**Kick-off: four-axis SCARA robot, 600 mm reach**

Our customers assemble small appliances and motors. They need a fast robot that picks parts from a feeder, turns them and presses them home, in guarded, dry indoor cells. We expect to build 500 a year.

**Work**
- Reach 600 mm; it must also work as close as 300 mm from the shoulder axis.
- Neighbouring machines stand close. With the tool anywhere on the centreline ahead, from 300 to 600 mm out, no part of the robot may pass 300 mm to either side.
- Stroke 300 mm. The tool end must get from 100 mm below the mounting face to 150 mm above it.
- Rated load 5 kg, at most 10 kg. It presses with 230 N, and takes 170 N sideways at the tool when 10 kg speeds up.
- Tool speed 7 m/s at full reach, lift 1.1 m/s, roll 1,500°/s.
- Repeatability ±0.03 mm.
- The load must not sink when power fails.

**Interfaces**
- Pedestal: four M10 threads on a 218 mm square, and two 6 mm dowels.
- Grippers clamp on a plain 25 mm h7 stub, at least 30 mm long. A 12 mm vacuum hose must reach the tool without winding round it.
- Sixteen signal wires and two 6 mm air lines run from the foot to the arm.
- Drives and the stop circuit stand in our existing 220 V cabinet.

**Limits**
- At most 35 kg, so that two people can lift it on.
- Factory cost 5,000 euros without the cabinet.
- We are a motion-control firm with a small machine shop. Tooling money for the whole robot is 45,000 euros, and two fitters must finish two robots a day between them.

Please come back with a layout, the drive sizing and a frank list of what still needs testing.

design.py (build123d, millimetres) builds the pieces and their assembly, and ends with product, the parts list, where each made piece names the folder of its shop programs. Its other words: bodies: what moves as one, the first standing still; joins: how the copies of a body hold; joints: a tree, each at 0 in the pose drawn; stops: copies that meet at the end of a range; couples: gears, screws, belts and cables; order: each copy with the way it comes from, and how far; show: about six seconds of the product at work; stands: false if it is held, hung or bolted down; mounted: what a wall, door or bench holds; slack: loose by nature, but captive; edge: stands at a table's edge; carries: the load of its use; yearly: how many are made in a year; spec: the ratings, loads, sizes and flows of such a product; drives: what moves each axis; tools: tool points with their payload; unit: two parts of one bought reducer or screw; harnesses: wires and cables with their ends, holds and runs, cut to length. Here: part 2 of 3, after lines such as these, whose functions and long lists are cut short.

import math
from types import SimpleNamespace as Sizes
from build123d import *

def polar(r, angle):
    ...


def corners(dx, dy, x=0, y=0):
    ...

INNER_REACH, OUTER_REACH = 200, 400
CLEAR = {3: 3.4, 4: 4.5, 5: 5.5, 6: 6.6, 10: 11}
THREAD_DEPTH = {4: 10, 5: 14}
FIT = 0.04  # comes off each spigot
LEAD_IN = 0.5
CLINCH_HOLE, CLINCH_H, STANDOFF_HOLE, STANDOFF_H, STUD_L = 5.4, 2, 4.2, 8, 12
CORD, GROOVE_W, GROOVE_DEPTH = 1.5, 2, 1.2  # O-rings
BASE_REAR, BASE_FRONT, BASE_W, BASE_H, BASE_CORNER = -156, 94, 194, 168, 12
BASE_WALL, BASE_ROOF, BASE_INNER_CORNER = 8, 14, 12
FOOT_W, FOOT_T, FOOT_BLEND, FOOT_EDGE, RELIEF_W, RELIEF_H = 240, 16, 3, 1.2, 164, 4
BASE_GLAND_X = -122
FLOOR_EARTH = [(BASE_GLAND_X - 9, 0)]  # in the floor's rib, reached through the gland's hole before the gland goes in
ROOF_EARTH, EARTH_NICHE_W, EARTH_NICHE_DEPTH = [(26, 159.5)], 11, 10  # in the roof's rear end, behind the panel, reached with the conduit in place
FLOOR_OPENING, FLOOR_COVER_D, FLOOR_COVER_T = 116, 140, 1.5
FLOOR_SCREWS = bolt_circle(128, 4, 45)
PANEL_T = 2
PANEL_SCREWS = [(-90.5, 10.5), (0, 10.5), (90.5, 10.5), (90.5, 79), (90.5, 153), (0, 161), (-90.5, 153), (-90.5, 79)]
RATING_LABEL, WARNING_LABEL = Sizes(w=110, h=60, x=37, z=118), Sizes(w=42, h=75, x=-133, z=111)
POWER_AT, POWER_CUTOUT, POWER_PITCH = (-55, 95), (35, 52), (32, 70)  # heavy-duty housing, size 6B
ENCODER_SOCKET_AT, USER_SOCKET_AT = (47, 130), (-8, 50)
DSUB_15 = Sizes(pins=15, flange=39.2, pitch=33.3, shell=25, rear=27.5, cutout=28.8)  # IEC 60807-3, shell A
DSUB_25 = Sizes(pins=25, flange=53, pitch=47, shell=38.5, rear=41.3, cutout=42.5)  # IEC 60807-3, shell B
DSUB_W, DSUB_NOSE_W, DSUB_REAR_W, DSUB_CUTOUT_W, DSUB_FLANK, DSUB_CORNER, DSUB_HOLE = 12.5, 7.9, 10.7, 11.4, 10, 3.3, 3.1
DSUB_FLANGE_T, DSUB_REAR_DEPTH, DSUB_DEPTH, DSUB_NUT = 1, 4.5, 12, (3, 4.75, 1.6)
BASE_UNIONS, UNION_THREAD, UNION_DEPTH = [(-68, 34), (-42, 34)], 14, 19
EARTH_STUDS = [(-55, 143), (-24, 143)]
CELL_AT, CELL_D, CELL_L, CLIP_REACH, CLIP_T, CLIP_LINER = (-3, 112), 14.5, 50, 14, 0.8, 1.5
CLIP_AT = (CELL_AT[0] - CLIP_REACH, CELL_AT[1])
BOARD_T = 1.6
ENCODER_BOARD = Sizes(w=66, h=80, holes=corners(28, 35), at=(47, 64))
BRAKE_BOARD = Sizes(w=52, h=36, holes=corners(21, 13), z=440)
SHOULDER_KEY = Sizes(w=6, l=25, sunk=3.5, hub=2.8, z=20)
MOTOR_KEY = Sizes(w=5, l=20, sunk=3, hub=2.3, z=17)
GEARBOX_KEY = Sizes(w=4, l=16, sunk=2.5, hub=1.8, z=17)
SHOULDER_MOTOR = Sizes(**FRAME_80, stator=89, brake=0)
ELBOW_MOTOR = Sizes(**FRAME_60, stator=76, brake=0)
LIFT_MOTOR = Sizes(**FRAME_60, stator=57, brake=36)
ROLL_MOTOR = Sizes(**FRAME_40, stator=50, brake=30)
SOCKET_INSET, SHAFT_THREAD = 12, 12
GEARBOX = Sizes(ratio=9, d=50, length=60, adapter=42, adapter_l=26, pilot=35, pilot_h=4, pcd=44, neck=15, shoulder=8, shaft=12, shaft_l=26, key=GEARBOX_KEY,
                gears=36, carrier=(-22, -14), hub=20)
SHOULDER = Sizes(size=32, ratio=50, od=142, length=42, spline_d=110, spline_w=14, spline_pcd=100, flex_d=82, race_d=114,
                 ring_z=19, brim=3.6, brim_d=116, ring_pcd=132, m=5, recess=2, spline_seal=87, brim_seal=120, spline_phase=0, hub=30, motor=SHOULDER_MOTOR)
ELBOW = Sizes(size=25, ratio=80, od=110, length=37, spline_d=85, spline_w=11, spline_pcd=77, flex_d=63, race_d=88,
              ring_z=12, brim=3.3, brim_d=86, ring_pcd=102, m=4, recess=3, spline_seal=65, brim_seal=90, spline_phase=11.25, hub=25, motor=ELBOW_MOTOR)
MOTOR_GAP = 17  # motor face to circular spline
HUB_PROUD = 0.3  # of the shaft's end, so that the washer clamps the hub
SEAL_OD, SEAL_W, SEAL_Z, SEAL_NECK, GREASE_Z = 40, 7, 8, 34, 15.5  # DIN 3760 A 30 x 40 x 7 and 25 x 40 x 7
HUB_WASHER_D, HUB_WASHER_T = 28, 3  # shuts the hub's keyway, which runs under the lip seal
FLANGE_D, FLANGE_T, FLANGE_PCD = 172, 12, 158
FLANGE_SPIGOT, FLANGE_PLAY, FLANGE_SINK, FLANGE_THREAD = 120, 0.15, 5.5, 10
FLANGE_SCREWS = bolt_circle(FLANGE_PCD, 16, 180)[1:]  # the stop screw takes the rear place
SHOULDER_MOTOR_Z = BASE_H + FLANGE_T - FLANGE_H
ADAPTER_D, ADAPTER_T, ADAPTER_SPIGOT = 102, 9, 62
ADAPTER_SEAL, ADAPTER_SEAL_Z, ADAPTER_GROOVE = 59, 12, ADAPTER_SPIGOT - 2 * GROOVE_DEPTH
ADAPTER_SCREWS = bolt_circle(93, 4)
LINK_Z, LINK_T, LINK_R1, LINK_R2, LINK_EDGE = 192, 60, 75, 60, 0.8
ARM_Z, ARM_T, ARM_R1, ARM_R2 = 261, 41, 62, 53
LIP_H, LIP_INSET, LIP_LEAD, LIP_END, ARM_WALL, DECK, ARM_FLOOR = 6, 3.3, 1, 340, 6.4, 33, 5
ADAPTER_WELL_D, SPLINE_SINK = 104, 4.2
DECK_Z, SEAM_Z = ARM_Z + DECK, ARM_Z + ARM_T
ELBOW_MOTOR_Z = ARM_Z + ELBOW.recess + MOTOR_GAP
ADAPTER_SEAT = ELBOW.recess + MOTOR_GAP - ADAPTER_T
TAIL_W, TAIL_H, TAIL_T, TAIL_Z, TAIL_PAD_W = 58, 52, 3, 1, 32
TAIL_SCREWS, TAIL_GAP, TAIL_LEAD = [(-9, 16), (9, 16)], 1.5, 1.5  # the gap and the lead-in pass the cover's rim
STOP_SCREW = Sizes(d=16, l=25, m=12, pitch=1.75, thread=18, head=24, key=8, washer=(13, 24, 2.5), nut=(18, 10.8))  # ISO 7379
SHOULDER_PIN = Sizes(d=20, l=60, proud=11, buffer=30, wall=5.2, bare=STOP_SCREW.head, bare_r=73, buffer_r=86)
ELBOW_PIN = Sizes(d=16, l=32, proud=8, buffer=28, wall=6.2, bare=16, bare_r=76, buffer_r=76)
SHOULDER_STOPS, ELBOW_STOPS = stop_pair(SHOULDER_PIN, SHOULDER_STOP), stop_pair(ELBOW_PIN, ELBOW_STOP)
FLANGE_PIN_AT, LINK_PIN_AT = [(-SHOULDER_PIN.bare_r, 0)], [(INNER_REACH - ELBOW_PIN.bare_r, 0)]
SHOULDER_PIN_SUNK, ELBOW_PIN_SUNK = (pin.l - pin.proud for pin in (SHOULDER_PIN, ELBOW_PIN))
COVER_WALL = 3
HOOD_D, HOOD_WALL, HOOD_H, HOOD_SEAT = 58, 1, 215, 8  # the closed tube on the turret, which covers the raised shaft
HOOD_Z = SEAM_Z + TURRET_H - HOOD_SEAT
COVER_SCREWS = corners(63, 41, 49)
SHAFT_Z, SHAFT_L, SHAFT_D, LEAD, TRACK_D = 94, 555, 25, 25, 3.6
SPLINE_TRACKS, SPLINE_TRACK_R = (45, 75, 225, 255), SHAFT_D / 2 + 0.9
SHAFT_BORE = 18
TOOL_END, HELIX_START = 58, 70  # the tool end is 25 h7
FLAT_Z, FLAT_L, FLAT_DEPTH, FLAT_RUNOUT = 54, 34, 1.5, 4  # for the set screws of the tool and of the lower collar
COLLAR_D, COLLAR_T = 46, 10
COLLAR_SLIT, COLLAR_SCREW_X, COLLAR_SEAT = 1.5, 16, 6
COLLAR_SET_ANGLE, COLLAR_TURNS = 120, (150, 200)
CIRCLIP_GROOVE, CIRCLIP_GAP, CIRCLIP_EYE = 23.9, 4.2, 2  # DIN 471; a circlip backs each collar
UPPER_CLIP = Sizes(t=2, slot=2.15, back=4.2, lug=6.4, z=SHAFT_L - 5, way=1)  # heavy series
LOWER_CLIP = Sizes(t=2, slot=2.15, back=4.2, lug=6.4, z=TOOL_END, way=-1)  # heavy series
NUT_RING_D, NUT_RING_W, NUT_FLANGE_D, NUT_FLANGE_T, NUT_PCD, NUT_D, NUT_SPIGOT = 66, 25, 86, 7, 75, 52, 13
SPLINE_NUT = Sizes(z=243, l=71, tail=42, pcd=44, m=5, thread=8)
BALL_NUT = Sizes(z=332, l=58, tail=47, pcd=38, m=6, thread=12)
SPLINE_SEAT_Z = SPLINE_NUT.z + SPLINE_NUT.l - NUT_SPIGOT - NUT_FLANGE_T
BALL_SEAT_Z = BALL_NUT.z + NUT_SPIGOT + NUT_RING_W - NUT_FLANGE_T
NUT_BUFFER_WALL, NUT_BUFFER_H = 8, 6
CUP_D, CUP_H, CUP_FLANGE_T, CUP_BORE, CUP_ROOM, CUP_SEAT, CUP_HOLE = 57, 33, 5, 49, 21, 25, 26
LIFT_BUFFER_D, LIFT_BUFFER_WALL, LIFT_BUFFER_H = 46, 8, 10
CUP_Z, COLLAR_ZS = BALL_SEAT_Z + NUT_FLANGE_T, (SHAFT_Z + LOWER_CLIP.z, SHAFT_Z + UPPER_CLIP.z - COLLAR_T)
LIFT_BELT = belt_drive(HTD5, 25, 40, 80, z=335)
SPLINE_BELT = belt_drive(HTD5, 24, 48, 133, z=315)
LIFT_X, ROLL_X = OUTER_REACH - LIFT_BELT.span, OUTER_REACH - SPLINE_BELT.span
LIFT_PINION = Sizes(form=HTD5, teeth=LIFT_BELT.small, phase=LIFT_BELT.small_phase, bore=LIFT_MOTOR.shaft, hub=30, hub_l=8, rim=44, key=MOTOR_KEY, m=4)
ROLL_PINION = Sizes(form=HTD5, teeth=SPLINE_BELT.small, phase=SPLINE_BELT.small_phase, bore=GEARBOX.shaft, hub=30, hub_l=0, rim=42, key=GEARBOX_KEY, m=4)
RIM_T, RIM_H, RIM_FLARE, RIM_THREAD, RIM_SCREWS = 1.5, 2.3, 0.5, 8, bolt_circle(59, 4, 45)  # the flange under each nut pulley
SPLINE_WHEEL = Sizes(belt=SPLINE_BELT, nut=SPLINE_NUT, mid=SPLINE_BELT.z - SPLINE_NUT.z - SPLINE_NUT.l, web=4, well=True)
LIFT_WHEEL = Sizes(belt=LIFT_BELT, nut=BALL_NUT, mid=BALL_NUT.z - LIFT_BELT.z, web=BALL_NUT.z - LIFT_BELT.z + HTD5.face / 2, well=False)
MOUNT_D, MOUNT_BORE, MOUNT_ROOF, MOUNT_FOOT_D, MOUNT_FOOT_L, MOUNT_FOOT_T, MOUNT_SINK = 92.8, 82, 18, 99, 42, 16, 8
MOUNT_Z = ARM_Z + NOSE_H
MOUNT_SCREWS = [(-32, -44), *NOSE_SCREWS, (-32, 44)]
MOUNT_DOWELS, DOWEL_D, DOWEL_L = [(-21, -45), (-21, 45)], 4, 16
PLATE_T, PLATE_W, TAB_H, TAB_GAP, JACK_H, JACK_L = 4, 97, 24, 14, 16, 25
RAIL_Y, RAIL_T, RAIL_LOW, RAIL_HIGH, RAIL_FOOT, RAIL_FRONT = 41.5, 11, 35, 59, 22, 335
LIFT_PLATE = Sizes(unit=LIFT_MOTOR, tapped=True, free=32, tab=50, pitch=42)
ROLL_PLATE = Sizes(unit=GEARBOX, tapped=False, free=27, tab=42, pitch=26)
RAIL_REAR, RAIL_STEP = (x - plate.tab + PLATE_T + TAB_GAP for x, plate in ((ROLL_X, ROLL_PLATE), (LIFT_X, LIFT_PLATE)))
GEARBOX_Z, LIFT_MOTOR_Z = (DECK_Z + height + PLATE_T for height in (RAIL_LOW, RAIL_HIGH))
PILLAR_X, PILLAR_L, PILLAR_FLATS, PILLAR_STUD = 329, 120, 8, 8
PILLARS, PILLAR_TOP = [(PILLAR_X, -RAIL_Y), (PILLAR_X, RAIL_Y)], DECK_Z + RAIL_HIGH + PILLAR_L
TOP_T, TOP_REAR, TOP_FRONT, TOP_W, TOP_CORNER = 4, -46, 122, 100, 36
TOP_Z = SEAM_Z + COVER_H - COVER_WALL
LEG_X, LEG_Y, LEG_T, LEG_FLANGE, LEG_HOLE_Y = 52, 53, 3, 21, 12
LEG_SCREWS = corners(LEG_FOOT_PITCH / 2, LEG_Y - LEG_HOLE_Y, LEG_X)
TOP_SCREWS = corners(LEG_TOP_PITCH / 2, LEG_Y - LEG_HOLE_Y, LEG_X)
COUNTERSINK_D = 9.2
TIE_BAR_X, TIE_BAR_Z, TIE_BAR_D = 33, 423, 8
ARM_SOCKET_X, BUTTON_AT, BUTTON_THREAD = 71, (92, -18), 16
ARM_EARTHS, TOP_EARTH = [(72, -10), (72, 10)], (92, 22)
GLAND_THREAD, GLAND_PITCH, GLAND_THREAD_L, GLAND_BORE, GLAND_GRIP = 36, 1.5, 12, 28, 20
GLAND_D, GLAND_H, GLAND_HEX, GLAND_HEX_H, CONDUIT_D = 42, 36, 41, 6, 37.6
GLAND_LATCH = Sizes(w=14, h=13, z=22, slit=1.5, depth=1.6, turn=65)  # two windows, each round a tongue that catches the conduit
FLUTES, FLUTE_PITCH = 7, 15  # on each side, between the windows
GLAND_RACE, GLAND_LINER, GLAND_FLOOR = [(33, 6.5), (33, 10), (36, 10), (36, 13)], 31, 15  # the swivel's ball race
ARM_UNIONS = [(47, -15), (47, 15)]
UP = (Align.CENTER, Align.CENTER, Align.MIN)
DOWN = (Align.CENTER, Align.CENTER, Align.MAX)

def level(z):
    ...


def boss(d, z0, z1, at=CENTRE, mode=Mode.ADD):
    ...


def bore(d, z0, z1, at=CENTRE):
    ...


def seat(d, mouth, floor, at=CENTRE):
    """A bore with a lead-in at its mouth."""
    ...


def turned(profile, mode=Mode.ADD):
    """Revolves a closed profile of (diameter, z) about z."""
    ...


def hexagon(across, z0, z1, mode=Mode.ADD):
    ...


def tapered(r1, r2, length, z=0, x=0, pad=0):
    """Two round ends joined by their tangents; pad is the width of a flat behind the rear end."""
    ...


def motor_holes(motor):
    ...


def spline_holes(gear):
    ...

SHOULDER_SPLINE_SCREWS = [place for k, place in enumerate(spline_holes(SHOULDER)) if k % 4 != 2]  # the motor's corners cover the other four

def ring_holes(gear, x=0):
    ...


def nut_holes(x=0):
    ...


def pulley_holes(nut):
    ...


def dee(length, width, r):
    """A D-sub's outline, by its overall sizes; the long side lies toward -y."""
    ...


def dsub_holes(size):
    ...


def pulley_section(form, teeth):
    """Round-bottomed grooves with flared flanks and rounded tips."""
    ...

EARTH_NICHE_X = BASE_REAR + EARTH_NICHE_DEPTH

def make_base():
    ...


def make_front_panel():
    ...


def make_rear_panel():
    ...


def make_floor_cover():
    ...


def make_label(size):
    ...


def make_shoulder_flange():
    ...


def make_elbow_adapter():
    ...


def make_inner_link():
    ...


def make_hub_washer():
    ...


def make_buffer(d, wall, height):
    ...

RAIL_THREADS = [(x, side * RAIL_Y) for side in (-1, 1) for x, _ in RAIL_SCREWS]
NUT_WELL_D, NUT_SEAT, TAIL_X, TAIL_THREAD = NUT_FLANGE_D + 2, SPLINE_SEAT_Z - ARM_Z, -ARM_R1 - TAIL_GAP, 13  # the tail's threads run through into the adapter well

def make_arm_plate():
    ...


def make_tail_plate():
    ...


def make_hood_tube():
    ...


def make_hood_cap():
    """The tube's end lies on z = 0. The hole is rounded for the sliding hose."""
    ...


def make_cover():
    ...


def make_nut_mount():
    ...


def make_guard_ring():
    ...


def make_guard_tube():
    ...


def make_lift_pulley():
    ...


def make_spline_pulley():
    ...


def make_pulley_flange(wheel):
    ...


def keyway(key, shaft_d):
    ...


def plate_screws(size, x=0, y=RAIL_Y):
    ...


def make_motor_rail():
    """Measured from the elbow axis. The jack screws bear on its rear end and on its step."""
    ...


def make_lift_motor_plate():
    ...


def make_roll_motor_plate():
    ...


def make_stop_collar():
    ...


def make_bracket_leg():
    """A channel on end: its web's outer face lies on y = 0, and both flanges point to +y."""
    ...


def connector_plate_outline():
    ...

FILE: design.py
ARM_SOCKET_HOLES = [(ARM_SOCKET_X, y) for y, _ in dsub_holes(DSUB_25)]


def make_connector_plate():
    with BuildPart() as plate:
        extrude(connector_plate_outline(), TOP_T)
        bore(3, 0, TOP_T, ARM_SOCKET_HOLES)
        bore(4, 0, TOP_T, [TOP_EARTH])
        with Locations(*[(x, y, TOP_T) for x, y in TOP_SCREWS]):
            CounterSinkHole(CLEAR[4] / 2, COUNTERSINK_D / 2, counter_sink_angle=90)
    return plate.part


def bare_board(size):
    with BuildPart() as board:
        Box(size.w, size.h, BOARD_T, align=UP)
        bore(3.2, 0, BOARD_T, size.holes)
    return board.part


def make_encoder_board():
    return bare_board(ENCODER_BOARD)


def make_brake_board():
    return bare_board(BRAKE_BOARD)


# Bought: servo motors. The flange lies on z = 0, the shaft points up, the sockets face +x

POWER_PLUG, ENCODER_PLUG, BRAKE_PLUG = (14.2, 10, 9), (13.3, 7.3, 6), (4.3, 7.3, 6)  # Mini-Fit 2x3, Micro-Fit 2x4 and 2


def motor_frame(motor, z0, z1):
    """The square frame, relieved at its corners for the screws."""
    relief = motor_holes(motor)[0][0] - motor.m
    with BuildSketch(level(z0)) as frame:
        Rectangle(motor.side, motor.side)
        with Locations(*corners(relief + 10, relief + 10)):
            RectangleRounded(20, 20, 4, mode=Mode.SUBTRACT)
    extrude(frame.sketch, z1 - z0)


def socket_places(motor):
    """The mouths of the power, encoder and brake sockets."""
    x, y = motor.side / 2 + motor.socket_h, motor.socket_y
    return Sizes(power=(x, y, SOCKET_INSET - motor.stator), encoder=(x, -y, -motor.stator - motor.brake - SOCKET_INSET),
                 brake=(x, -y, -motor.stator - motor.brake / 2))


def motor_socket(mouth, plug):
    with Locations(mouth):
        Box(plug[2] + 6, plug[0] + 4, plug[1] + 4, align=(Align.MAX, Align.CENTER, Align.CENTER))
        Box(plug[2], plug[0], plug[1], align=(Align.MAX, Align.CENTER, Align.CENTER), mode=Mode.SUBTRACT)


def make_motor(motor):
    with BuildPart() as case:
        with BuildSketch():
            RectangleRounded(motor.side, motor.side, 3)
        extrude(amount=-motor.flange)
        motor_frame(motor, -motor.flange, -motor.stator)
        boss(motor.pilot - FIT, 0, motor.pilot_h)
        chamfer(case.edges().sort_by(Axis.Z)[-1], LEAD_IN)
        bore(CLEAR[motor.m], 0, -motor.flange, motor_holes(motor))
        bore(motor.neck + 0.06, motor.pilot_h, -motor.stator)  # its two ball bearings
        bore(motor.rotor + 1, -14, 12 - motor.stator)
        motor_socket(socket_places(motor).power, POWER_PLUG)
    return case.part


def make_rotor(motor):
    with BuildPart() as rotor:
        boss(motor.shaft - 0.01, 0, motor.shaft_l)
        chamfer(rotor.edges().sort_by(Axis.Z)[-1], LEAD_IN)
        boss(motor.neck, motor.pilot_h + 1, -motor.stator - motor.brake - 8)
        boss(motor.rotor, -15, 13 - motor.stator)  # magnets
        boss(motor.rotor, -motor.stator - motor.brake - 6, -motor.stator - motor.brake - 8)  # code disc
        if motor.brake:
            boss(motor.rotor + 10, -motor.stator - 6, -motor.stator - 10)  # friction disc
        if motor.key:
            keyway(motor.key, motor.shaft)
            bore(5, motor.shaft_l, motor.shaft_l - SHAFT_THREAD)
    return rotor.part


def make_encoder(motor):
    start = -motor.stator - motor.brake
    with BuildPart() as cap:
        motor_frame(motor, start, start - motor.encoder)
        chamfer(cap.edges().group_by(Axis.Z)[0], 1.5)
        bore(motor.rotor + 2, start, start - 10)
        motor_socket(socket_places(motor).encoder, ENCODER_PLUG)
    return cap.part


def make_brake(motor):
    start = -motor.stator
    with BuildPart() as brake:
        motor_frame(motor, start, start - motor.brake)
        bore(motor.neck + 1, start, start - motor.brake)
        bore(motor.rotor + 12, start - 5.9, start - 10.1)
        motor_socket(socket_places(motor).brake, BRAKE_PLUG)
    return brake.part


# Bought: planetary gearbox. Its mounting face lies on z = 0, the output shaft points up

def make_gearbox():
    back, (low, high) = -GEARBOX.length, GEARBOX.carrier
    with BuildPart() as case:
        with BuildSketch(level(back)):
            RectangleRounded(GEARBOX.adapter, GEARBOX.adapter, 3)
        extrude(amount=GEARBOX.adapter_l)
        boss(GEARBOX.d, back + GEARBOX.adapter_l, 0)
        boss(GEARBOX.pilot - FIT, 0, GEARBOX.pilot_h)
        chamfer(case.edges().sort_by(Axis.Z)[-1], LEAD_IN)
        bore(GEARBOX.neck + 0.06, high, GEARBOX.pilot_h)  # its two output bearings
        bore(GEARBOX.gears + 1, low - 0.1, high + 0.1)
        bore(GEARBOX.hub + 1, back, low)
        seat(ROLL_MOTOR.pilot, back, back + ROLL_MOTOR.pilot_h + 0.5)
        with Locations(Plane.YZ):
            bore(6, 0, GEARBOX.adapter, [(GEARBOX.hub / 3, back + 10)])  # for the clamp screw's key
        bore(4, 0, -THREAD_DEPTH[4], motor_holes(GEARBOX))
        bore(4, back, back + THREAD_DEPTH[4], motor_holes(ROLL_MOTOR))
    return case.part


def make_gearbox_output():
    with BuildPart() as carrier:
        boss(GEARBOX.shaft - 0.01, 0, GEARBOX.shaft_l)
        chamfer(carrier.edges().sort_by(Axis.Z)[-1], LEAD_IN)
        boss(GEARBOX.neck, GEARBOX.carrier[1], GEARBOX.shoulder)
        boss(GEARBOX.gears, *GEARBOX.carrier)
        keyway(GEARBOX.key, GEARBOX.shaft)
    return carrier.part


def make_gearbox_input():
    """The sun's slit hub, which clamps the motor's shaft."""
    mouth, floor = (z - GEARBOX.length for z in (ROLL_MOTOR.pilot_h + 2, ROLL_MOTOR.shaft_l + 1))
    with BuildPart() as hub:
        boss(GEARBOX.hub, mouth, GEARBOX.carrier[0] - 0.5)
        seat(ROLL_MOTOR.shaft - 0.01, mouth, floor)
        with Locations((0, 0, mouth)):
            Box(GEARBOX.hub, 1, (floor - mouth) / 2, align=UP, mode=Mode.SUBTRACT)
    return hub.part


# Bought: strain wave reducers

FLEX_WALL, SPLINE_THREAD = 1, 10


def make_circular_spline(gear):
    """With the inner ring of the crossed roller bearing."""
    top, d = gear.length - gear.brim - 1, gear.spline_d - FIT
    with BuildPart() as ring:
        turned([(gear.flex_d + 0.1, 0), (d - 2 * LEAD_IN, 0), (d, LEAD_IN), (d, gear.ring_z), (gear.race_d - 0.1, gear.ring_z),
                (gear.race_d - 0.1, top), (gear.flex_d + 3, top), (gear.flex_d + 3, gear.spline_w), (gear.flex_d + 0.1, gear.spline_w)])
        bore(gear.m, 0, SPLINE_THREAD, spline_holes(gear))
    return ring.part


def make_roller_ring(gear):
    """The outer ring of the crossed roller bearing."""
    with BuildPart() as ring:
        boss(gear.od - FIT, gear.ring_z, gear.length - gear.brim)
        bore(gear.race_d, 0, gear.length)
        bore(CLEAR[gear.m], 0, gear.length, ring_holes(gear))
    return ring.part


def make_flexspline(gear):
    d, top, inside = gear.od - FIT, gear.length, gear.flex_d - 2 * FLEX_WALL
    with BuildPart() as hat:
        turned([(inside, 1), (gear.flex_d, 1), (gear.flex_d, top - 2), (gear.race_d, top - 2), (gear.race_d, top - gear.brim), (d, top - gear.brim),
                (d, top - LEAD_IN), (d - 2 * LEAD_IN, top), (gear.brim_d, top), (gear.brim_d, top - 1), (inside, top - 1)])
        bore(CLEAR[gear.m], 0, top, ring_holes(gear))
    return hat.part


def keyed_bore(d, key, z0, z1):
    bore(d, z0, z1)
    with Locations((0, 0, z0)):
        Box(d / 2 + key.hub, key.w, z1 - z0, align=(Align.MIN, Align.CENTER, Align.MIN), mode=Mode.SUBTRACT)


def hub_end(gear):
    return gear.motor.shaft_l + HUB_PROUD - MOTOR_GAP


def make_wave_generator(gear):
    d, low, mid = gear.flex_d - 2 * FLEX_WALL - 0.1, gear.motor.pilot_h + 1 - MOTOR_GAP, (gear.spline_w + 2) / 2
    with BuildPart() as cam:
        boss(gear.hub, low, hub_end(gear))
        chamfer(cam.edges().sort_by(Axis.Z)[0], 1.2)
        boss(d, 2, gear.spline_w)
        with BuildSketch():
            Circle(d / 2 - 2)
            Circle(d / 2 - 7.5, mode=Mode.SUBTRACT)
        extrude(amount=gear.spline_w, mode=Mode.SUBTRACT)
        with Locations((0, 0, mid)), PolarLocations(d / 2 - 4.75, 23):
            Sphere(3.2, rotation=(0, 0, 90))  # the thin bearing's balls
        keyed_bore(gear.motor.shaft, gear.motor.key, low, hub_end(gear))
    return cam.part


def make_o_ring(d):
    with BuildPart() as ring:
        Torus((d + CORD) / 2, CORD / 2)
    return ring.part


def make_shaft_seal(d):
    with BuildPart() as seal:
        turned([(SEAL_OD - 1, 0), (SEAL_OD, 0.7), (SEAL_OD, SEAL_W), (SEAL_OD - 4, SEAL_W), (SEAL_OD - 4, 2), (d + 5, 2),
                (d + 5, 6.6), (d + 3, 6.6), (d, 5), (d + 3, 2), (d + 3, 0)])
    return seal.part


# Bought: ball screw spline

def make_spline_shaft():
    turn = Helix(LEAD, LEAD, SHAFT_D / 2 + 0.4)
    with BuildPart() as track:
        with BuildSketch(Plane.XZ):
            with Locations((SHAFT_D / 2 + 0.4, 0)):
                Circle(TRACK_D / 2)
        sweep(path=turn, is_frenet=True)
    with BuildPart() as shaft:
        Cylinder(SHAFT_D / 2, SHAFT_L, align=UP, rotation=(0, 0, 135))
        chamfer(shaft.edges().filter_by(GeomType.CIRCLE), LEAD_IN)
        with Locations(*[(0, 0, HELIX_START + k * LEAD) for k in range(math.ceil((SHAFT_L - HELIX_START) / LEAD))]):
            add(track.part, mode=Mode.SUBTRACT)
        bore(TRACK_D, TOOL_END + COLLAR_T, SHAFT_L, [polar(SPLINE_TRACK_R, angle) for angle in SPLINE_TRACKS])
        for clip in (LOWER_CLIP, UPPER_CLIP):
            with BuildSketch(level(clip.z)):
                Circle(SHAFT_D)
                Circle(CIRCLIP_GROOVE / 2, mode=Mode.SUBTRACT)
            extrude(amount=clip.way * clip.slot, mode=Mode.SUBTRACT)
        with BuildSketch(Plane.YZ):
            with Locations((SHAFT_D / 2 - FLAT_DEPTH + FLAT_RUNOUT, FLAT_Z)):
                SlotCenterToCenter(FLAT_L, 2 * FLAT_RUNOUT, rotation=90)
        extrude(amount=SHAFT_D, both=True, mode=Mode.SUBTRACT)
        bore(SHAFT_BORE, 0, SHAFT_L)
    return shaft.part


def make_nut(size, tracks=()):
    """Its pulley lies on z = 0."""
    with BuildPart() as nut:
        boss(NUT_D - FIT, 0, -NUT_SPIGOT - NUT_RING_W)
        chamfer(nut.edges().filter_by(GeomType.CIRCLE), LEAD_IN)
        boss(size.tail, 0, -size.l)
        bore(SHAFT_D + 0.1, 0, -size.l)
        bore(size.m, 0, -size.thread, pulley_holes(size))
        for angle in tracks:
            boss(TRACK_D - 0.06, -12, 12 - size.l, [polar(SPLINE_TRACK_R, angle - SPLINE_BELT.large_phase)])  # a row of balls
    return nut.part


def make_nut_bearing():
    """The flanged outer ring of a nut's support bearing; its seat lies on z = 0."""
    with BuildPart() as ring:
        boss(NUT_RING_D - FIT, NUT_FLANGE_T - NUT_RING_W, 0)
        chamfer(ring.edges().sort_by(Axis.Z)[0], LEAD_IN)
        boss(NUT_FLANGE_D, 0, NUT_FLANGE_T)
        bore(NUT_D + 0.06, -NUT_RING_W, NUT_FLANGE_T)
        bore(CLEAR[5], 0, NUT_FLANGE_T, nut_holes())
    return ring.part


# Bought: belts, stock pulleys, keys and rings

def belt_point(belt, s, h):
    """The point s along the loop, clockwise from the small pulley's top, and h outside the pitch line."""
    top, wrap = math.pi / 2 + belt.slant, belt.r2 * (math.pi + 2 * belt.slant)
    if s < belt.run:
        x, r, angle, along = 0, belt.r1, top, s
    elif s < belt.run + wrap:
        x, r, angle, along = belt.span, belt.r2, top - (s - belt.run) / belt.r2, 0
    elif s < 2 * belt.run + wrap:
        x, r, angle, along = belt.span, belt.r2, -top, s - belt.run - wrap
    else:
        x, r, angle, along = 0, belt.r1, -top - (s - 2 * belt.run - wrap) / belt.r1, 0
    return (x + (r + h) * math.cos(angle) + along * math.sin(angle), (r + h) * math.sin(angle) - along * math.cos(angle))


def make_belt(belt):
    form = belt.form
    tooth = [(-u, depth) for u, depth in reversed(form.tooth)] + form.tooth
    with BuildPart() as loop:
        extrude(tapered(belt.r1 + form.back, belt.r2 + form.back, belt.span), form.width / 2, both=True)
        with BuildSketch(level(-form.width)):
            Polygon(*[belt_point(belt, (k + 0.5) * form.pitch + u, -form.land - depth) for k in range(belt.teeth) for u, depth in tooth], align=None)
        extrude(amount=2 * form.width, dir=(0, 0, 1), mode=Mode.SUBTRACT)
    return loop.part


def hub_start(size):
    return size.form.face / 2 + size.form.flange


def set_screws(size):
    """Angle, radius of the tip and height of a stock pulley's set screws: one on the key, one on the shaft. Without a hub they lie under the teeth."""
    z = hub_start(size) + size.hub_l / 2 if size.hub_l else 0
    return [(0, size.bore / 2 + size.key.w - size.key.sunk, z), (90, size.bore / 2, z)]


def make_stock_pulley(size):
    """The belt's middle lies on z = 0, the hub above it."""
    top = hub_start(size) + size.hub_l
    with BuildPart() as pulley:
        extrude(Location((0, 0, -size.form.face / 2), size.phase) * pulley_section(size.form, size.teeth), size.form.face)
        for side in (-1, 1):
            boss(size.rim, side * size.form.face / 2, side * hub_start(size))
        boss(size.hub, 0, top)
        keyed_bore(size.bore, size.key, -hub_start(size), top)
        for angle, _, z in set_screws(size):
            with Locations(Location((0, 0, z), angle) * Rot(0, 90, 0)):
                bore(size.m, 0, size.rim / 2)
    return pulley.part


def make_pulley_screws(size):
    with BuildPart() as screws:
        for angle, r, z in set_screws(size):
            with Locations(Location((0, 0, z), angle) * Rot(0, 90, 0)):
                boss(size.m, r, r + size.m + 1)
                bore(size.m / 2, r + size.m / 2, r + size.m + 1)
    return screws.part


def make_key(key):
    with BuildPart() as feather:
        with BuildSketch(Plane.YZ):
            SlotOverall(key.l, key.w, rotation=90)
        extrude(amount=key.w)
    return feather.part


def make_ring(inside, outside, height):
    with BuildPart() as ring:
        boss(outside, 0, height)
        bore(inside, 0, height)
    return ring.part


def make_circlip(size):
    """Its lower face lies on z = 0."""
    inner, lug_r = CIRCLIP_GROOVE / 2, 0.55 * size.lug
    across, eye_r = CIRCLIP_GAP / 2 + size.lug / 2, inner + size.lug - lug_r
    eyes = [(side * across, -math.sqrt(eye_r ** 2 - across ** 2)) for side in (-1, 1)]
    with BuildPart() as clip:
        with BuildSketch():
            with Locations((0, 0.2 * size.back)):
                Circle(inner + 0.8 * size.back)
            with Locations(*eyes):
                Circle(lug_r)
                Circle(CIRCLIP_EYE / 2, mode=Mode.SUBTRACT)
            Circle(inner, mode=Mode.SUBTRACT)
            Rectangle(CIRCLIP_GAP, CIRCLIP_GROOVE, align=(Align.CENTER, Align.MAX), mode=Mode.SUBTRACT)
        extrude(amount=size.t)
    return clip.part


# Bought: fittings. The panel's outer face lies on z = 0

def make_gland():
    """The swivel's fixed half, which clamps the cables. Its neck lines the turning half."""
    (neck, _), *race = GLAND_RACE
    with BuildPart() as gland:
        hexagon(GLAND_HEX, 0, GLAND_HEX_H)
        boss(GLAND_HEX + 3, 0, GLAND_HEX_H, mode=Mode.INTERSECT)
        turned([(0, 0), (neck, 0), *race, (GLAND_LINER, race[-1][1]), (GLAND_LINER, GLAND_FLOOR - LEAD_IN), (0, GLAND_FLOOR - LEAD_IN)])
        boss(GLAND_THREAD, 0, -GLAND_THREAD_L)
        seat(GLAND_BORE, GLAND_FLOOR - LEAD_IN, 0)
        seat(GLAND_GRIP, -GLAND_THREAD_L, 0)  # the cable clamp, drawn shut; it opens to the full bore
    return gland.part


def make_gland_socket():
    """The swivel's turning half, which latches the conduit and nothing else."""
    (neck, foot), (_, low), (race, _), (_, high) = GLAND_RACE
    latch = GLAND_LATCH
    with BuildPart() as windows:
        with BuildSketch(Plane.YZ):
            with Locations((0, latch.z)):
                RectangleRounded(latch.w, latch.h, 1)
            with Locations((0, latch.z - latch.slit)):
                Rectangle(latch.w - 2 * latch.slit, latch.h - latch.slit, mode=Mode.SUBTRACT)
        extrude(amount=GLAND_D, both=True)
        bore(GLAND_D - 2 * latch.depth, 0, GLAND_H)
    with BuildPart() as socket:
        turned([(neck + 0.1, foot), (GLAND_D, foot), (GLAND_D, GLAND_H - 2), (GLAND_D + 1, GLAND_H - 2), (GLAND_D + 1, GLAND_H), (CONDUIT_D + 2, GLAND_H),
                (CONDUIT_D, GLAND_H - 7), (CONDUIT_D, GLAND_FLOOR), (GLAND_LINER + 0.4, GLAND_FLOOR), (GLAND_LINER + 0.4, high + 0.05), (race + 0.1, high + 0.05),
                (race + 0.1, low - 0.05), (neck + 0.1, low - 0.05)])
        bore(2, foot + 4, GLAND_H - 4, [polar(GLAND_D / 2 + 0.5, side + FLUTE_PITCH * (k - FLUTES // 2)) for side in (90, 270) for k in range(FLUTES)])
        add(windows.part, mode=Mode.SUBTRACT)
    return socket.part


def make_lock_nut(thread, across, height):
    with BuildPart() as nut:
        hexagon(across, 0, height)
        bore(thread, 0, height)
    return nut.part


def make_air_union():
    with BuildPart() as union:
        hexagon(17, 0, 4)
        boss(UNION_THREAD, 4 - UNION_DEPTH, 13)
        boss(9, -UNION_DEPTH, 17)
        boss(13, 15, 17)  # release collars
        boss(12, -UNION_DEPTH, 2 - UNION_DEPTH)
        bore(4, -UNION_DEPTH, 17)
        bore(6, 3, 17)
        bore(6, -UNION_DEPTH, -5)
    return union.part


POWER_DEPTH, BUTTON_DEPTH = 16, 33
POWER_PINS = [(5.5 * (column - 1.5), 5.5 * (row - 2.5)) for row in range(6) for column in range(4)]


def make_power_socket():
    with BuildPart() as housing:
        with BuildSketch():
            RectangleRounded(43, 80, 4)
            with GridLocations(*POWER_PITCH, 2, 2):
                Circle(CLEAR[4] / 2, mode=Mode.SUBTRACT)
        extrude(amount=4)
        with BuildSketch():
            RectangleRounded(43, 60, 4)
        extrude(amount=28)
        with BuildSketch(level(10)):
            RectangleRounded(37, 54, 2)
        extrude(amount=18, mode=Mode.SUBTRACT)
        boss(1.6, 10, 22, POWER_PINS)  # pins, so that the cabinet's live lead ends in sockets
        with BuildSketch(level(14)):  # the locking lever, open
            with Locations((0, -20)):
                RectangleRounded(46, 52, 3)
                RectangleRounded(42, 46, 1, mode=Mode.SUBTRACT)
            Rectangle(42, 20, mode=Mode.SUBTRACT)
        extrude(amount=9)
        Box(POWER_CUTOUT[0] - 2, POWER_CUTOUT[1] - 4, POWER_DEPTH, align=DOWN)
    return housing.part


def make_dsub(size):
    with BuildPart() as socket:
        with BuildSketch():
            RectangleRounded(size.flange, DSUB_W, 1.5)
        extrude(amount=DSUB_FLANGE_T)
        extrude(dee(size.shell, DSUB_NOSE_W, 2), DSUB_FLANGE_T + 6)
        extrude(dee(size.rear, DSUB_REAR_W, DSUB_CORNER), -DSUB_REAR_DEPTH)
        extrude(dee(size.shell, DSUB_NOSE_W, 2), -DSUB_DEPTH)  # the solder cups
        bore(DSUB_HOLE, 0, DSUB_FLANGE_T, dsub_holes(size))
        bore(1.1, 3, DSUB_FLANGE_T + 6, [(1.385 * (k - size.pins // 2), 1.42 if k % 2 else -1.42) for k in range(size.pins)])
    return socket.part


def make_brake_button():
    with BuildPart() as button:
        boss(18, 0, 2)
        chamfer(button.edges().sort_by(Axis.Z)[-1], 0.8)
        boss(BUTTON_THREAD, 0, -15)
        boss(14, -15, -26)
        with Locations((0, -4, -26), (0, 4, -26)):
            Box(2.8, 0.5, BUTTON_DEPTH - 26, align=DOWN)
        bore(12.2, -3, 2)
    return button.part


def make_button_cap():
    with BuildPart() as cap:
        boss(12, -0.5, 2.3)
    return cap.part


def make_cell():
    with BuildPart() as cell:
        Cylinder(CELL_D / 2, CELL_L)
        fillet(cell.edges().filter_by(GeomType.CIRCLE), 1)
    return cell.part


CLIP_R = CELL_D / 2 + CLIP_LINER + CLIP_T


def make_cell_clip():
    with BuildPart() as clip:
        with BuildSketch(Plane.XZ):
            Rectangle(CLIP_REACH + 6, 2 * CLIP_T, align=(Align.MAX, Align.MIN))
            with Locations((0, CLIP_R)):
                Circle(CLIP_R)
                Circle(CELL_D / 2, mode=Mode.SUBTRACT)
        extrude(amount=6, both=True)
        bore(CLEAR[4], 0, 2 * CLIP_T, [(-CLIP_REACH, 0)])
    return clip.part


# Bought: fasteners

HEADS = {"ISO4762": {3: (5.5, 3, 2.5), 4: (7, 4, 3), 5: (8.5, 5, 4), 6: (10, 6, 5)}, "ISO7380": {3: (5.7, 1.65, 2), 4: (7.6, 2.2, 2.5), 5: (9.5, 2.75, 3), 6: (10.5, 3.3, 4)},
         "ISO7045": {3: (5.6, 2.4, 3), 4: (8, 3.1, 4.2)}, "ISO10642": {4: (8.96, 2.48, 2.5)}, "ISO4026": {5: (5, 3, 2.5)}, "ISO4017": {4: (7, 2.8, 7)},
         "screw lock": {3: (4.75, 4.8, 4.75)}}


def make_screw(standard, m, length):
    d, h, drive = HEADS[standard][m]
    head = {"ISO4762": [(m, 0), (d, 0), (d, 0.9 * h), (d - 0.2 * h, h), (0, h)],
            "ISO7380": [(m, 0), (d, 0), (d, h), (0, h)], "ISO7045": [(m, 0), (d, 0), (d, h), (0, h)],
            "ISO10642": [(m, -h), (d, 0), (0, 0)]}.get(standard, [(m, 0), (0, 0)])
    top = head[-1][1]
    with BuildPart() as screw:
        turned([(0, -length), (0.78 * m, -length), (m, 0.11 * m - length), *head])
        if standard in ("ISO7380", "ISO7045"):
            fillet(screw.edges().filter_by(GeomType.CIRCLE).sort_by(Axis.Z)[-1], 0.75 * h)
        if standard == "ISO7045":
            with Locations((0, 0, top)), PolarLocations(0, 2, angular_range=180):
                Box(drive, 0.9, 0.6 * h, align=DOWN, mode=Mode.SUBTRACT)
        elif standard == "screw lock":
            hexagon(drive, 0, h)
            bore(2.85, 1, h)  # 4-40 UNC, for the plug's thumb screw
        elif standard == "ISO4017":
            hexagon(drive, 0, h)
        else:
            hexagon(drive, top, top - 0.55 * h, Mode.SUBTRACT)
    return screw.part


def make_clinch_nut():
    with BuildPart() as nut:
        turned([(4, -0.9), (CLINCH_HOLE, -0.9), (CLINCH_HOLE, 0), (7.9, 0), (7.9, CLINCH_H), (4, CLINCH_H)])
    return nut.part


def make_tie_bar():
    with BuildPart() as bar:
        boss(TIE_BAR_D, LEG_T, 2 * LEG_Y - LEG_T)
        bore(4, 0, 2 * LEG_Y)
    return bar.part


def make_dowel(d, length):
    with BuildPart() as pin:
        boss(d, 0, length)
        chamfer(pin.edges().filter_by(GeomType.CIRCLE), min(d / 10, 1))
    return pin.part


def make_stop_screw():
    """The head's underside lies on z = 0."""
    with BuildPart() as screw:
        boss(STOP_SCREW.head, 0, SHOULDER_PIN.proud)
        boss(STOP_SCREW.d - FIT, 0, -STOP_SCREW.l)
        boss(STOP_SCREW.m, 0, -STOP_SCREW.l - STOP_SCREW.thread)
        ends = screw.edges().filter_by(GeomType.CIRCLE).sort_by(Axis.Z)
        chamfer([ends[0], ends[-1]], 1)
        hexagon(STOP_SCREW.key, SHOULDER_PIN.proud, SHOULDER_PIN.proud / 2, Mode.SUBTRACT)
    return screw.part


def make_earth_stud():
    with BuildPart() as stud:
        boss(4, 0, STUD_L)
        chamfer(stud.edges().sort_by(Axis.Z)[-1], 0.45)
    return stud.part


def make_pillar():
    with BuildPart() as pillar:
        hexagon(PILLAR_FLATS, 0, PILLAR_L)
        boss(4, 0, -PILLAR_STUD)
        bore(4, PILLAR_L, PILLAR_L - THREAD_DEPTH[4])
    return pillar.part


# Places in the robot

FLIP, HALF_TURN, ALONG_X = Rot(180, 0, 0), Rot(0, 0, 180), Rot(0, 90, 0)
TOOL_X = INNER_REACH + OUTER_REACH


def on_arm(x, z, turn=0):
    return Location((INNER_REACH + x, 0, z), turn)


def spread(place, points, z=0, turn=Location()):
    return [place * Pos(x, y, z) * turn for x, y in points]


FRONT = Plane.YZ.offset(BASE_FRONT).location
REAR = Plane.YZ.offset(BASE_REAR - PANEL_T).location  # its z points into the base
TAIL = on_arm(TAIL_X - TAIL_T, ARM_Z) * Plane.YZ.location
LINK, ARM, TOP = Pos(0, 0, LINK_Z), on_arm(0, ARM_Z), on_arm(0, TOP_Z)
SHOULDER_DRIVE, ELBOW_DRIVE = Pos(0, 0, SHOULDER_MOTOR_Z) * HALF_TURN, on_arm(0, ELBOW_MOTOR_Z) * FLIP
SHOULDER_GEAR, ELBOW_GEAR = (place * Pos(0, 0, MOTOR_GAP) for place in (SHOULDER_DRIVE, ELBOW_DRIVE))
HUB_WASHERS = [SHOULDER_GEAR * Pos(0, 0, hub_end(SHOULDER)), ELBOW_GEAR * Pos(0, 0, hub_end(ELBOW))]
LIFT_DRIVE, ROLL_GEAR = on_arm(LIFT_X, LIFT_MOTOR_Z, 180) * FLIP, on_arm(ROLL_X, GEARBOX_Z, 180) * FLIP
ROLL_DRIVE, MOUNT = ROLL_GEAR * Pos(0, 0, -GEARBOX.length), on_arm(OUTER_REACH, MOUNT_Z)
SPLINE_PULLEY = on_arm(OUTER_REACH, SPLINE_NUT.z + SPLINE_NUT.l, SPLINE_BELT.large_phase)
LIFT_PULLEY = on_arm(OUTER_REACH, BALL_NUT.z, LIFT_BELT.large_phase) * FLIP
SPLINE_FLANGE, LIFT_FLANGE = (on_arm(OUTER_REACH, belt.z - belt.form.face / 2, belt.large_phase) * FLIP for belt in (SPLINE_BELT, LIFT_BELT))
GUARD = on_arm(OUTER_REACH, CUP_Z)
COLLARS = [on_arm(OUTER_REACH, z, turn) for z, turn in zip(COLLAR_ZS, COLLAR_TURNS)]
LEGS = [on_arm(LEG_X, DECK_Z, turn) * Pos(0, -LEG_Y, 0) for turn in (0, 180)]
TIE_BAR = LEGS[0] * Location((TIE_BAR_X, 0, TIE_BAR_Z - DECK_Z), (-90, 0, 0))
STOP_WASHER = Pos(*FLANGE_PIN_AT[0], BASE_H - BASE_ROOF) * FLIP
GLANDS = [Pos(BASE_GLAND_X, 0, BASE_H), TOP]
UNIONS = spread(REAR, BASE_UNIONS, 0, FLIP) + spread(TOP, ARM_UNIONS)
POWER_SOCKET, ENCODER_SOCKET = spread(REAR, [POWER_AT, ENCODER_SOCKET_AT], 0, FLIP)
USER_SOCKETS = [REAR * Location(USER_SOCKET_AT, 90) * FLIP, TOP * Location((ARM_SOCKET_X, 0), 90)]
BUTTON, CLIP = TOP * Pos(*BUTTON_AT, 0), REAR * Pos(*CELL_AT, PANEL_T)
CELL = CLIP * Pos(0, 0, CLIP_R) * Rot(90, 0, 0)
BASE_BOARD = REAR * Pos(*ENCODER_BOARD.at, STANDOFF_H)
ARM_BOARD = LEGS[0] * Location((0, STANDOFF_H, BRAKE_BOARD.z - DECK_Z), (-90, 0, 0))
JACKS = [place for face, z in ((RAIL_REAR, GEARBOX_Z), (RAIL_STEP, LIFT_MOTOR_Z))
         for place in spread(on_arm(face - JACK_L, z - JACK_H), [(0, -RAIL_Y), (0, RAIL_Y)], 0, Rot(0, -90, 0))]
JACK_NUTS = [place * Pos(0, 0, TAB_GAP + PLATE_T - JACK_L) for place in JACKS]
SLOT_WASHERS = spread(on_arm(ROLL_X, GEARBOX_Z), plate_screws(ROLL_PLATE)) + spread(on_arm(LIFT_X, LIFT_MOTOR_Z), plate_screws(LIFT_PLATE))

# Each earth screw or stud takes one ring terminal and a spring washer; its seat is masked in anodising
RING_T, LOCK_WASHER = 0.8, (4.1, 7.6, 0.9)
SCREW_SEATS = spread(ARM, ARM_EARTHS, DECK) + spread(Location(), FLOOR_EARTH, FOOT_T) + spread(Plane.YZ.location, ROOF_EARTH, EARTH_NICHE_X, FLIP)
STUDS = spread(REAR, EARTH_STUDS) + spread(TOP, [TOP_EARTH], 0, FLIP)
STUD_SEATS = [place * Pos(0, 0, t) for place, t in zip(STUDS, (PANEL_T, PANEL_T, TOP_T))]
ON_RING, ON_WASHER = Pos(0, 0, RING_T), Pos(0, 0, RING_T + LOCK_WASHER[2])

# Standard, thread, length and places of each kind of screw. All in the drives and links go in with threadlocker
SCREWS = {
    "Panel screw": ("ISO7045", 4, 10, spread(FRONT, PANEL_SCREWS, PANEL_T) + spread(REAR, PANEL_SCREWS, 0, FLIP)),
    "Floor screw": ("ISO7380", 3, 8, spread(Pos(0, 0, RELIEF_H), FLOOR_SCREWS, -FLOOR_COVER_T, FLIP)),
    "Flange screw": ("ISO4762", 5, 16, spread(Pos(0, 0, BASE_H), FLANGE_SCREWS, FLANGE_T - FLANGE_SINK)),
    "Shoulder spline screw": ("ISO4762", 5, 25, spread(SHOULDER_DRIVE, SHOULDER_SPLINE_SCREWS, 0, FLIP)),
    "Shoulder ring screw": ("ISO4762", 5, 35, spread(SHOULDER_GEAR, ring_holes(SHOULDER), SHOULDER.ring_z, FLIP)),

    "Elbow spline screw": ("ISO4762", 4, 12, spread(ARM, spline_holes(ELBOW), ADAPTER_SEAT - SPLINE_SINK)),
    "Adapter screw": ("ISO4762", 4, 16, spread(ARM, ADAPTER_SCREWS, ADAPTER_SEAT + ADAPTER_T)),
    "Elbow ring screw": ("ISO4762", 4, 35, spread(ELBOW_GEAR, ring_holes(ELBOW), ELBOW.ring_z, FLIP)),
    "Hub screw": ("ISO4762", 5, 12, [place * Pos(0, 0, HUB_WASHER_T) for place in HUB_WASHERS]),
    "Shoulder motor screw": ("ISO4762", 5, 16, spread(SHOULDER_DRIVE, motor_holes(SHOULDER_MOTOR), -SHOULDER_MOTOR.flange, FLIP)),
    "Elbow motor screw": ("ISO4762", 4, 16, spread(ELBOW_DRIVE, motor_holes(ELBOW_MOTOR), -ELBOW_MOTOR.flange, FLIP)),
    "Lift motor screw": ("ISO4762", 4, 12, spread(LIFT_DRIVE, motor_holes(LIFT_MOTOR), -LIFT_MOTOR.flange, FLIP)),
    "Roll motor screw": ("ISO4762", 4, 12, spread(ROLL_DRIVE, motor_holes(ROLL_MOTOR), -ROLL_MOTOR.flange, FLIP)),
    "Gearbox screw": ("ISO7380", 4, 12, spread(ROLL_GEAR, motor_holes(GEARBOX), PLATE_T)),
    "Spline bearing screw": ("ISO7380", 5, 20, spread(on_arm(OUTER_REACH, SPLINE_SEAT_Z), nut_holes(), NUT_FLANGE_T)),
    "Lift bearing screw": ("ISO4762", 5, 25, spread(GUARD, nut_holes(), CUP_FLANGE_T)),
    "Spline pulley screw": ("ISO7380", SPLINE_NUT.m, 10, spread(SPLINE_PULLEY, pulley_holes(SPLINE_NUT), SPLINE_WHEEL.web)),
    "Lift pulley screw": ("ISO7380", BALL_NUT.m, 16, spread(LIFT_FLANGE, pulley_holes(BALL_NUT), RIM_T)),
    "Rim screw": ("ISO7380", 3, 8, spread(SPLINE_FLANGE, RIM_SCREWS, RIM_T)),
    "Mount screw": ("ISO4762", 4, 45, spread(on_arm(OUTER_REACH, ARM_Z), MOUNT_SCREWS, MOUNT_SINK, FLIP)),
    "Rail screw": ("ISO4762", 4, 30, spread(ARM, RAIL_THREADS, DECK + RAIL_FOOT)),
    "Plate screw": ("ISO4762", 5, 16, [place * Pos(0, 0, 1) for place in SLOT_WASHERS]),
    "Jack screw": ("ISO4017", 4, JACK_L, JACKS),
    "Collar screw": ("ISO4762", 4, 16, [place * Location((COLLAR_SCREW_X, COLLAR_SEAT, COLLAR_T / 2), (-90, 0, 0)) for place in COLLARS]),
    "Collar set screw": ("ISO4026", 5, 8, [place * Location((0, 0, COLLAR_T / 2), COLLAR_SET_ANGLE) * ALONG_X * Pos(0, 0, SHAFT_D / 2 - flat + 8)
                                           for place, flat in zip(COLLARS, (FLAT_DEPTH, 0))]),
    "Leg screw": ("ISO4762", 5, 12, spread(ARM, LEG_SCREWS, DECK + LEG_T)),
    "Tie bar screw": ("ISO7380", 4, 10, [TIE_BAR * FLIP, TIE_BAR * Pos(0, 0, 2 * LEG_Y)]),
    "Bracket screw": ("ISO10642", 4, 10, spread(TOP, TOP_SCREWS, -0.12)),
    "Cover screw": ("ISO7380", 4, 10, spread(TOP, COVER_SCREWS, COVER_WALL) + spread(on_arm(0, PILLAR_TOP), PILLARS, COVER_WALL)),
    "Tail screw": ("ISO7380", 4, 10, spread(TAIL, TAIL_SCREWS, 0, FLIP)),
    "Power socket screw": ("ISO4762", 4, 10, spread(POWER_SOCKET, corners(POWER_PITCH[0] / 2, POWER_PITCH[1] / 2), 4)),
    "Socket screw": ("screw lock", 3, 8, spread(ENCODER_SOCKET, dsub_holes(DSUB_15), DSUB_FLANGE_T)
                     + [p for place in USER_SOCKETS for p in spread(place, dsub_holes(DSUB_25), DSUB_FLANGE_T)]),
    "Board screw": ("ISO7045", 3, 6, spread(BASE_BOARD, ENCODER_BOARD.holes, BOARD_T) + spread(ARM_BOARD, BRAKE_BOARD.holes, BOARD_T)),
    "Earth screw": ("ISO4762", 4, 10, [place * ON_WASHER for place in SCREW_SEATS]),
    "Clip screw": ("ISO4762", 4, 8, spread(REAR, [CLIP_AT], PANEL_T + 2 * CLIP_T)),
}


def placed(piece, places):
    return [place * piece for place in places]


def key_place(unit, place):
    return place * Pos(unit.shaft / 2 - unit.key.sunk, 0, unit.key.z)


def screws(name):
    standard, m, length, places = SCREWS[name]
    return placed(make_screw(standard, m, length), places)


if __name__ == "__main__":
    shoulder_pins = spread(LINK, SHOULDER_STOPS, -SHOULDER_PIN.proud)
    elbow_pins = spread(LINK, LINK_PIN_AT, LINK_T - ELBOW_PIN_SUNK) + spread(ARM, ELBOW_STOPS, -ELBOW_PIN.proud)
    clinch_nuts = (spread(REAR, corners(POWER_PITCH[0] / 2, POWER_PITCH[1] / 2, *POWER_AT), PANEL_T)
                   + spread(TOP, TOP_SCREWS, -TOP_T - LEG_T, FLIP) + spread(TOP, COVER_SCREWS, -TOP_T, FLIP) + spread(REAR, [CLIP_AT], 0, FLIP))
    standoffs = spread(BASE_BOARD, ENCODER_BOARD.holes, -STANDOFF_H) + spread(ARM_BOARD, BRAKE_BOARD.holes, -STANDOFF_H)
    socket_nuts = [place * Pos(0, 0, -DSUB_FLANGE_T - PANEL_T) * FLIP for place in SCREWS["Socket screw"][3][:4]]
    assembly = Compound(children=[
        Location() * make_base(),  # Base-1
        FRONT * make_front_panel(),  # Front panel-1
        REAR * make_rear_panel(),  # Rear panel-1
        Pos(0, 0, RELIEF_H - FLOOR_COVER_T) * make_floor_cover(),  # Floor cover-1
        Location((RATING_LABEL.x, -BASE_W / 2, RATING_LABEL.z), (90, 0, 0)) * make_label(RATING_LABEL),  # Rating label-1
        Location((WARNING_LABEL.x, -BASE_W / 2, WARNING_LABEL.z), (90, 0, 0)) * make_label(WARNING_LABEL),  # Warning label-1
        Pos(0, 0, SHOULDER_MOTOR_Z) * make_shoulder_flange(),  # Shoulder flange-1
        Pos(*FLANGE_PIN_AT[0], BASE_H + FLANGE_T) * make_stop_screw(),  # Stop screw-1
        STOP_WASHER * make_ring(*STOP_SCREW.washer),  # Stop washer-1
        STOP_WASHER * Pos(0, 0, STOP_SCREW.washer[2]) * make_lock_nut(STOP_SCREW.m, *STOP_SCREW.nut),  # Stop nut-1
        *placed(make_dowel(SHOULDER_PIN.d, SHOULDER_PIN.l), shoulder_pins),  # Shoulder pin
        *placed(make_buffer(SHOULDER_PIN.buffer, SHOULDER_PIN.wall, SHOULDER_PIN.proud), shoulder_pins),  # Shoulder buffer
        SHOULDER_DRIVE * make_motor(SHOULDER_MOTOR),  # Shoulder motor-1
        SHOULDER_DRIVE * make_rotor(SHOULDER_MOTOR),  # Shoulder rotor-1
        SHOULDER_DRIVE * make_encoder(SHOULDER_MOTOR),  # Shoulder encoder-1
        key_place(SHOULDER_MOTOR, SHOULDER_DRIVE) * make_key(SHOULDER_KEY),  # Shoulder key-1
        SHOULDER_DRIVE * Pos(0, 0, SEAL_Z) * make_shaft_seal(SHOULDER.hub),  # Shoulder shaft seal-1
        ELBOW_DRIVE * make_motor(ELBOW_MOTOR),  # Elbow motor-1
        ELBOW_DRIVE * make_rotor(ELBOW_MOTOR),  # Elbow rotor-1
        ELBOW_DRIVE * make_encoder(ELBOW_MOTOR),  # Elbow encoder-1
        *placed(make_key(MOTOR_KEY), [key_place(ELBOW_MOTOR, ELBOW_DRIVE), key_place(LIFT_MOTOR, LIFT_DRIVE * HALF_TURN)]),  # Motor key
        ELBOW_DRIVE * Pos(0, 0, SEAL_Z) * make_shaft_seal(ELBOW.hub),  # Elbow shaft seal-1
        *placed(make_hub_washer(), HUB_WASHERS),  # Hub washer
        SHOULDER_GEAR * make_circular_spline(SHOULDER),  # Shoulder circular spline-1
        SHOULDER_GEAR * make_roller_ring(SHOULDER),  # Shoulder roller ring-1
        SHOULDER_GEAR * make_flexspline(SHOULDER),  # Shoulder flexspline-1
        SHOULDER_GEAR * make_wave_generator(SHOULDER),  # Shoulder wave generator-1
        SHOULDER_GEAR * Pos(0, 0, -GROOVE_DEPTH / 2) * make_o_ring(SHOULDER.spline_seal),  # Shoulder spline seal-1
        SHOULDER_GEAR * Pos(0, 0, SHOULDER.length + GROOVE_DEPTH / 2) * make_o_ring(SHOULDER.brim_seal),  # Shoulder brim seal-1
        LINK * make_inner_link(),  # Inner link-1
        ELBOW_GEAR * make_circular_spline(ELBOW),  # Elbow circular spline-1
        ELBOW_GEAR * make_roller_ring(ELBOW),  # Elbow roller ring-1
        ELBOW_GEAR * make_flexspline(ELBOW),  # Elbow flexspline-1
        ELBOW_GEAR * make_wave_generator(ELBOW),  # Elbow wave generator-1
        ELBOW_GEAR * Pos(0, 0, -GROOVE_DEPTH / 2) * make_o_ring(ELBOW.spline_seal),  # Elbow spline seal-1
        ELBOW_GEAR * Pos(0, 0, ELBOW.length + GROOVE_DEPTH / 2) * make_o_ring(ELBOW.brim_seal),  # Elbow brim seal-1
        ARM * make_arm_plate(),  # Arm plate-1
        ELBOW_DRIVE * make_elbow_adapter(),  # Elbow adapter-1
        ELBOW_DRIVE * Pos(0, 0, ADAPTER_SEAL_Z) * make_o_ring(ADAPTER_SEAL),  # Adapter seal-1
        *placed(make_dowel(ELBOW_PIN.d, ELBOW_PIN.l), elbow_pins),  # Elbow pin
        *placed(make_buffer(ELBOW_PIN.buffer, ELBOW_PIN.wall, ELBOW_PIN.proud), elbow_pins[1:]),  # Elbow buffer
        TAIL * make_tail_plate(),  # Tail plate-1
        on_arm(0, SEAM_Z) * make_cover(),  # Cover-1
        on_arm(OUTER_REACH, HOOD_Z) * make_hood_tube(),  # Hood tube-1
        on_arm(OUTER_REACH, HOOD_Z + HOOD_H) * make_hood_cap(),  # Hood cap-1
        *placed(make_pillar(), spread(ARM, PILLARS, DECK + RAIL_HIGH)),  # Cover pillar
        on_arm(OUTER_REACH, SHAFT_Z, 180) * make_spline_shaft(),  # Spline shaft-1
        *placed(make_stop_collar(), COLLARS),  # Stop collar
        *placed(make_circlip(UPPER_CLIP), [on_arm(OUTER_REACH, SHAFT_Z + z, 180) for z in (LOWER_CLIP.z - LOWER_CLIP.t, UPPER_CLIP.z)]),  # Heavy circlip
        SPLINE_PULLEY * make_nut(SPLINE_NUT, SPLINE_TRACKS),  # Spline nut-1
        on_arm(OUTER_REACH, SPLINE_NUT.z - NUT_BUFFER_H) * make_buffer(SPLINE_NUT.tail, NUT_BUFFER_WALL, NUT_BUFFER_H),  # Nut buffer-1
        LIFT_PULLEY * make_nut(BALL_NUT),  # Ball nut-1
        on_arm(OUTER_REACH, SPLINE_SEAT_Z) * make_nut_bearing(),  # Spline nut bearing-1
        on_arm(OUTER_REACH, BALL_SEAT_Z) * make_nut_bearing(),  # Ball nut bearing-1
        SPLINE_PULLEY * make_spline_pulley(),  # Spline pulley-1
        LIFT_PULLEY * make_lift_pulley(),  # Lift pulley-1
        SPLINE_FLANGE * make_pulley_flange(SPLINE_WHEEL),  # Spline pulley flange-1
        LIFT_FLANGE * make_pulley_flange(LIFT_WHEEL),  # Lift pulley flange-1
        GUARD * make_guard_ring(),  # Guard ring-1
        GUARD * Pos(0, 0, CUP_SEAT) * make_guard_tube(),  # Guard tube-1
        GUARD * Pos(0, 0, CUP_SEAT) * make_buffer(LIFT_BUFFER_D, LIFT_BUFFER_WALL, LIFT_BUFFER_H),  # Lift buffer-1
        MOUNT * make_nut_mount(),  # Nut mount-1
        *placed(make_dowel(DOWEL_D, DOWEL_L), spread(MOUNT, MOUNT_DOWELS, -DOWEL_L / 2)),  # Mount dowel
        *placed(make_motor_rail(), spread(ARM, [(0, -RAIL_Y), (0, RAIL_Y)], DECK)),  # Motor rail
        LIFT_DRIVE * make_lift_motor_plate(),  # Lift motor plate-1
        LIFT_DRIVE * make_motor(LIFT_MOTOR),  # Lift motor-1
        LIFT_DRIVE * make_brake(LIFT_MOTOR),  # Lift brake-1
        LIFT_DRIVE * make_encoder(LIFT_MOTOR),  # Lift encoder-1
        LIFT_DRIVE * HALF_TURN * make_rotor(LIFT_MOTOR),  # Lift rotor-1
        on_arm(LIFT_X, LIFT_BELT.z) * make_stock_pulley(LIFT_PINION),  # Lift motor pulley-1
        on_arm(LIFT_X, LIFT_BELT.z) * make_pulley_screws(LIFT_PINION),  # Lift motor pulley set screws-1
        on_arm(LIFT_X, LIFT_BELT.z) * make_belt(LIFT_BELT),  # Lift belt-1
        ROLL_GEAR * make_roll_motor_plate(),  # Roll motor plate-1
        ROLL_DRIVE * make_motor(ROLL_MOTOR),  # Roll motor-1
        ROLL_DRIVE * make_brake(ROLL_MOTOR),  # Roll brake-1
        ROLL_DRIVE * make_encoder(ROLL_MOTOR),  # Roll encoder-1
        ROLL_DRIVE * make_rotor(ROLL_MOTOR),  # Roll rotor-1
        ROLL_GEAR * make_gearbox(),  # Roll gearbox-1
        ROLL_GEAR * make_gearbox_input(),  # Gearbox input-1
        ROLL_GEAR * HALF_TURN * make_gearbox_output(),  # Gearbox output-1
        key_place(GEARBOX, ROLL_GEAR * HALF_TURN) * make_key(GEARBOX_KEY),  # Gearbox key-1
        on_arm(ROLL_X, SPLINE_BELT.z) * make_stock_pulley(ROLL_PINION),  # Roll motor pulley-1
        on_arm(ROLL_X, SPLINE_BELT.z) * make_pulley_screws(ROLL_PINION),  # Roll motor pulley set screws-1
        on_arm(ROLL_X, SPLINE_BELT.z) * make_belt(SPLINE_BELT),  # Spline belt-1
        *placed(make_bracket_leg(), LEGS),  # Bracket leg
        TIE_BAR * make_tie_bar(),  # Tie bar-1
        TOP * Pos(0, 0, -TOP_T) * make_connector_plate(),  # Connector plate-1
        *placed(make_gland(), GLANDS),  # Conduit gland
        *placed(make_gland_socket(), [place * Rot(0, 0, GLAND_LATCH.turn) for place in GLANDS]),  # Gland socket
        TOP * Pos(0, 0, -TOP_T) * FLIP * make_lock_nut(GLAND_THREAD, 42, 6),  # Gland nut-1
        *placed(make_air_union(), UNIONS),  # Air union
        *placed(make_lock_nut(UNION_THREAD, 17, 4), [place * Pos(0, 0, -t) * FLIP for place, t in zip(UNIONS, (PANEL_T, PANEL_T, TOP_T, TOP_T))]),  # Union nut
        POWER_SOCKET * make_power_socket(),  # Power socket-1
        ENCODER_SOCKET * make_dsub(DSUB_15),  # Encoder socket-1
        *placed(make_dsub(DSUB_25), USER_SOCKETS),  # User socket
        BUTTON * make_brake_button(),  # Brake button-1
        BUTTON * make_button_cap(),  # Button cap-1
        BUTTON * Pos(0, 0, -TOP_T) * FLIP * make_lock_nut(BUTTON_THREAD, 18, 3),  # Button nut-1
        BASE_BOARD * make_encoder_board(),  # Encoder board-1
        ARM_BOARD * make_brake_board(),  # Brake board-1
        CELL * make_cell(),  # Encoder cell-1
        CLIP * make_cell_clip(),  # Cell clip-1
        *placed(make_earth_stud(), STUDS),  # Earth stud
        *placed(make_ring(*LOCK_WASHER), [place * ON_RING for place in SCREW_SEATS + STUD_SEATS]),  # Earth washer
        *placed(make_lock_nut(4, 7, 3.2), [place * ON_WASHER for place in STUD_SEATS]),  # Earth nut
        *placed(make_clinch_nut(), clinch_nuts),  # Clinch nut
        *placed(make_ring(3, STANDOFF_HOLE, STANDOFF_H), standoffs),  # Standoff
        *placed(make_lock_nut(*DSUB_NUT), socket_nuts),  # Socket nut
        *placed(make_lock_nut(4, 7, 3.2), JACK_NUTS),  # Jack nut
        *placed(make_ring(5.3, 10, 1), SLOT_WASHERS),  # Slot washer
        *screws("Panel screw"),  # Panel screw
        *screws("Floor screw"),  # Floor screw
        *screws("Flange screw"),  # Flange screw
        *screws("Shoulder spline screw"),  # Shoulder spline screw
        *screws("Shoulder ring screw"),  # Shoulder ring screw
        *screws("Elbow spline screw"),  # Elbow spline screw
        *screws("Adapter screw"),  # Adapter screw
        *screws("Elbow ring screw"),  # Elbow ring screw
        *screws("Hub screw"),  # Hub screw
        *screws("Shoulder motor screw"),  # Shoulder motor screw
        *screws("Elbow motor screw"),  # Elbow motor screw
        *screws("Lift motor screw"),  # Lift motor screw
        *screws("Roll motor screw"),  # Roll motor screw
        *screws("Gearbox screw"),  # Gearbox screw
        *screws("Spline bearing screw"),  # Spline bearing screw
        *screws("Lift bearing screw"),  # Lift bearing screw
        *screws("Spline pulley screw"),  # Spline pulley screw
        *screws("Lift pulley screw"),  # Lift pulley screw
        *screws("Mount screw"),  # Mount screw
        *screws("Rail screw"),  # Rail screw
        *screws("Rim screw"),  # Rim screw
        *screws("Plate screw"),  # Plate screw
        *screws("Jack screw"),  # Jack screw
        *screws("Collar screw"),  # Collar screw
        *screws("Collar set screw"),  # Collar set screw
        *screws("Leg screw"),  # Leg screw
        *screws("Tie bar screw"),  # Tie bar screw
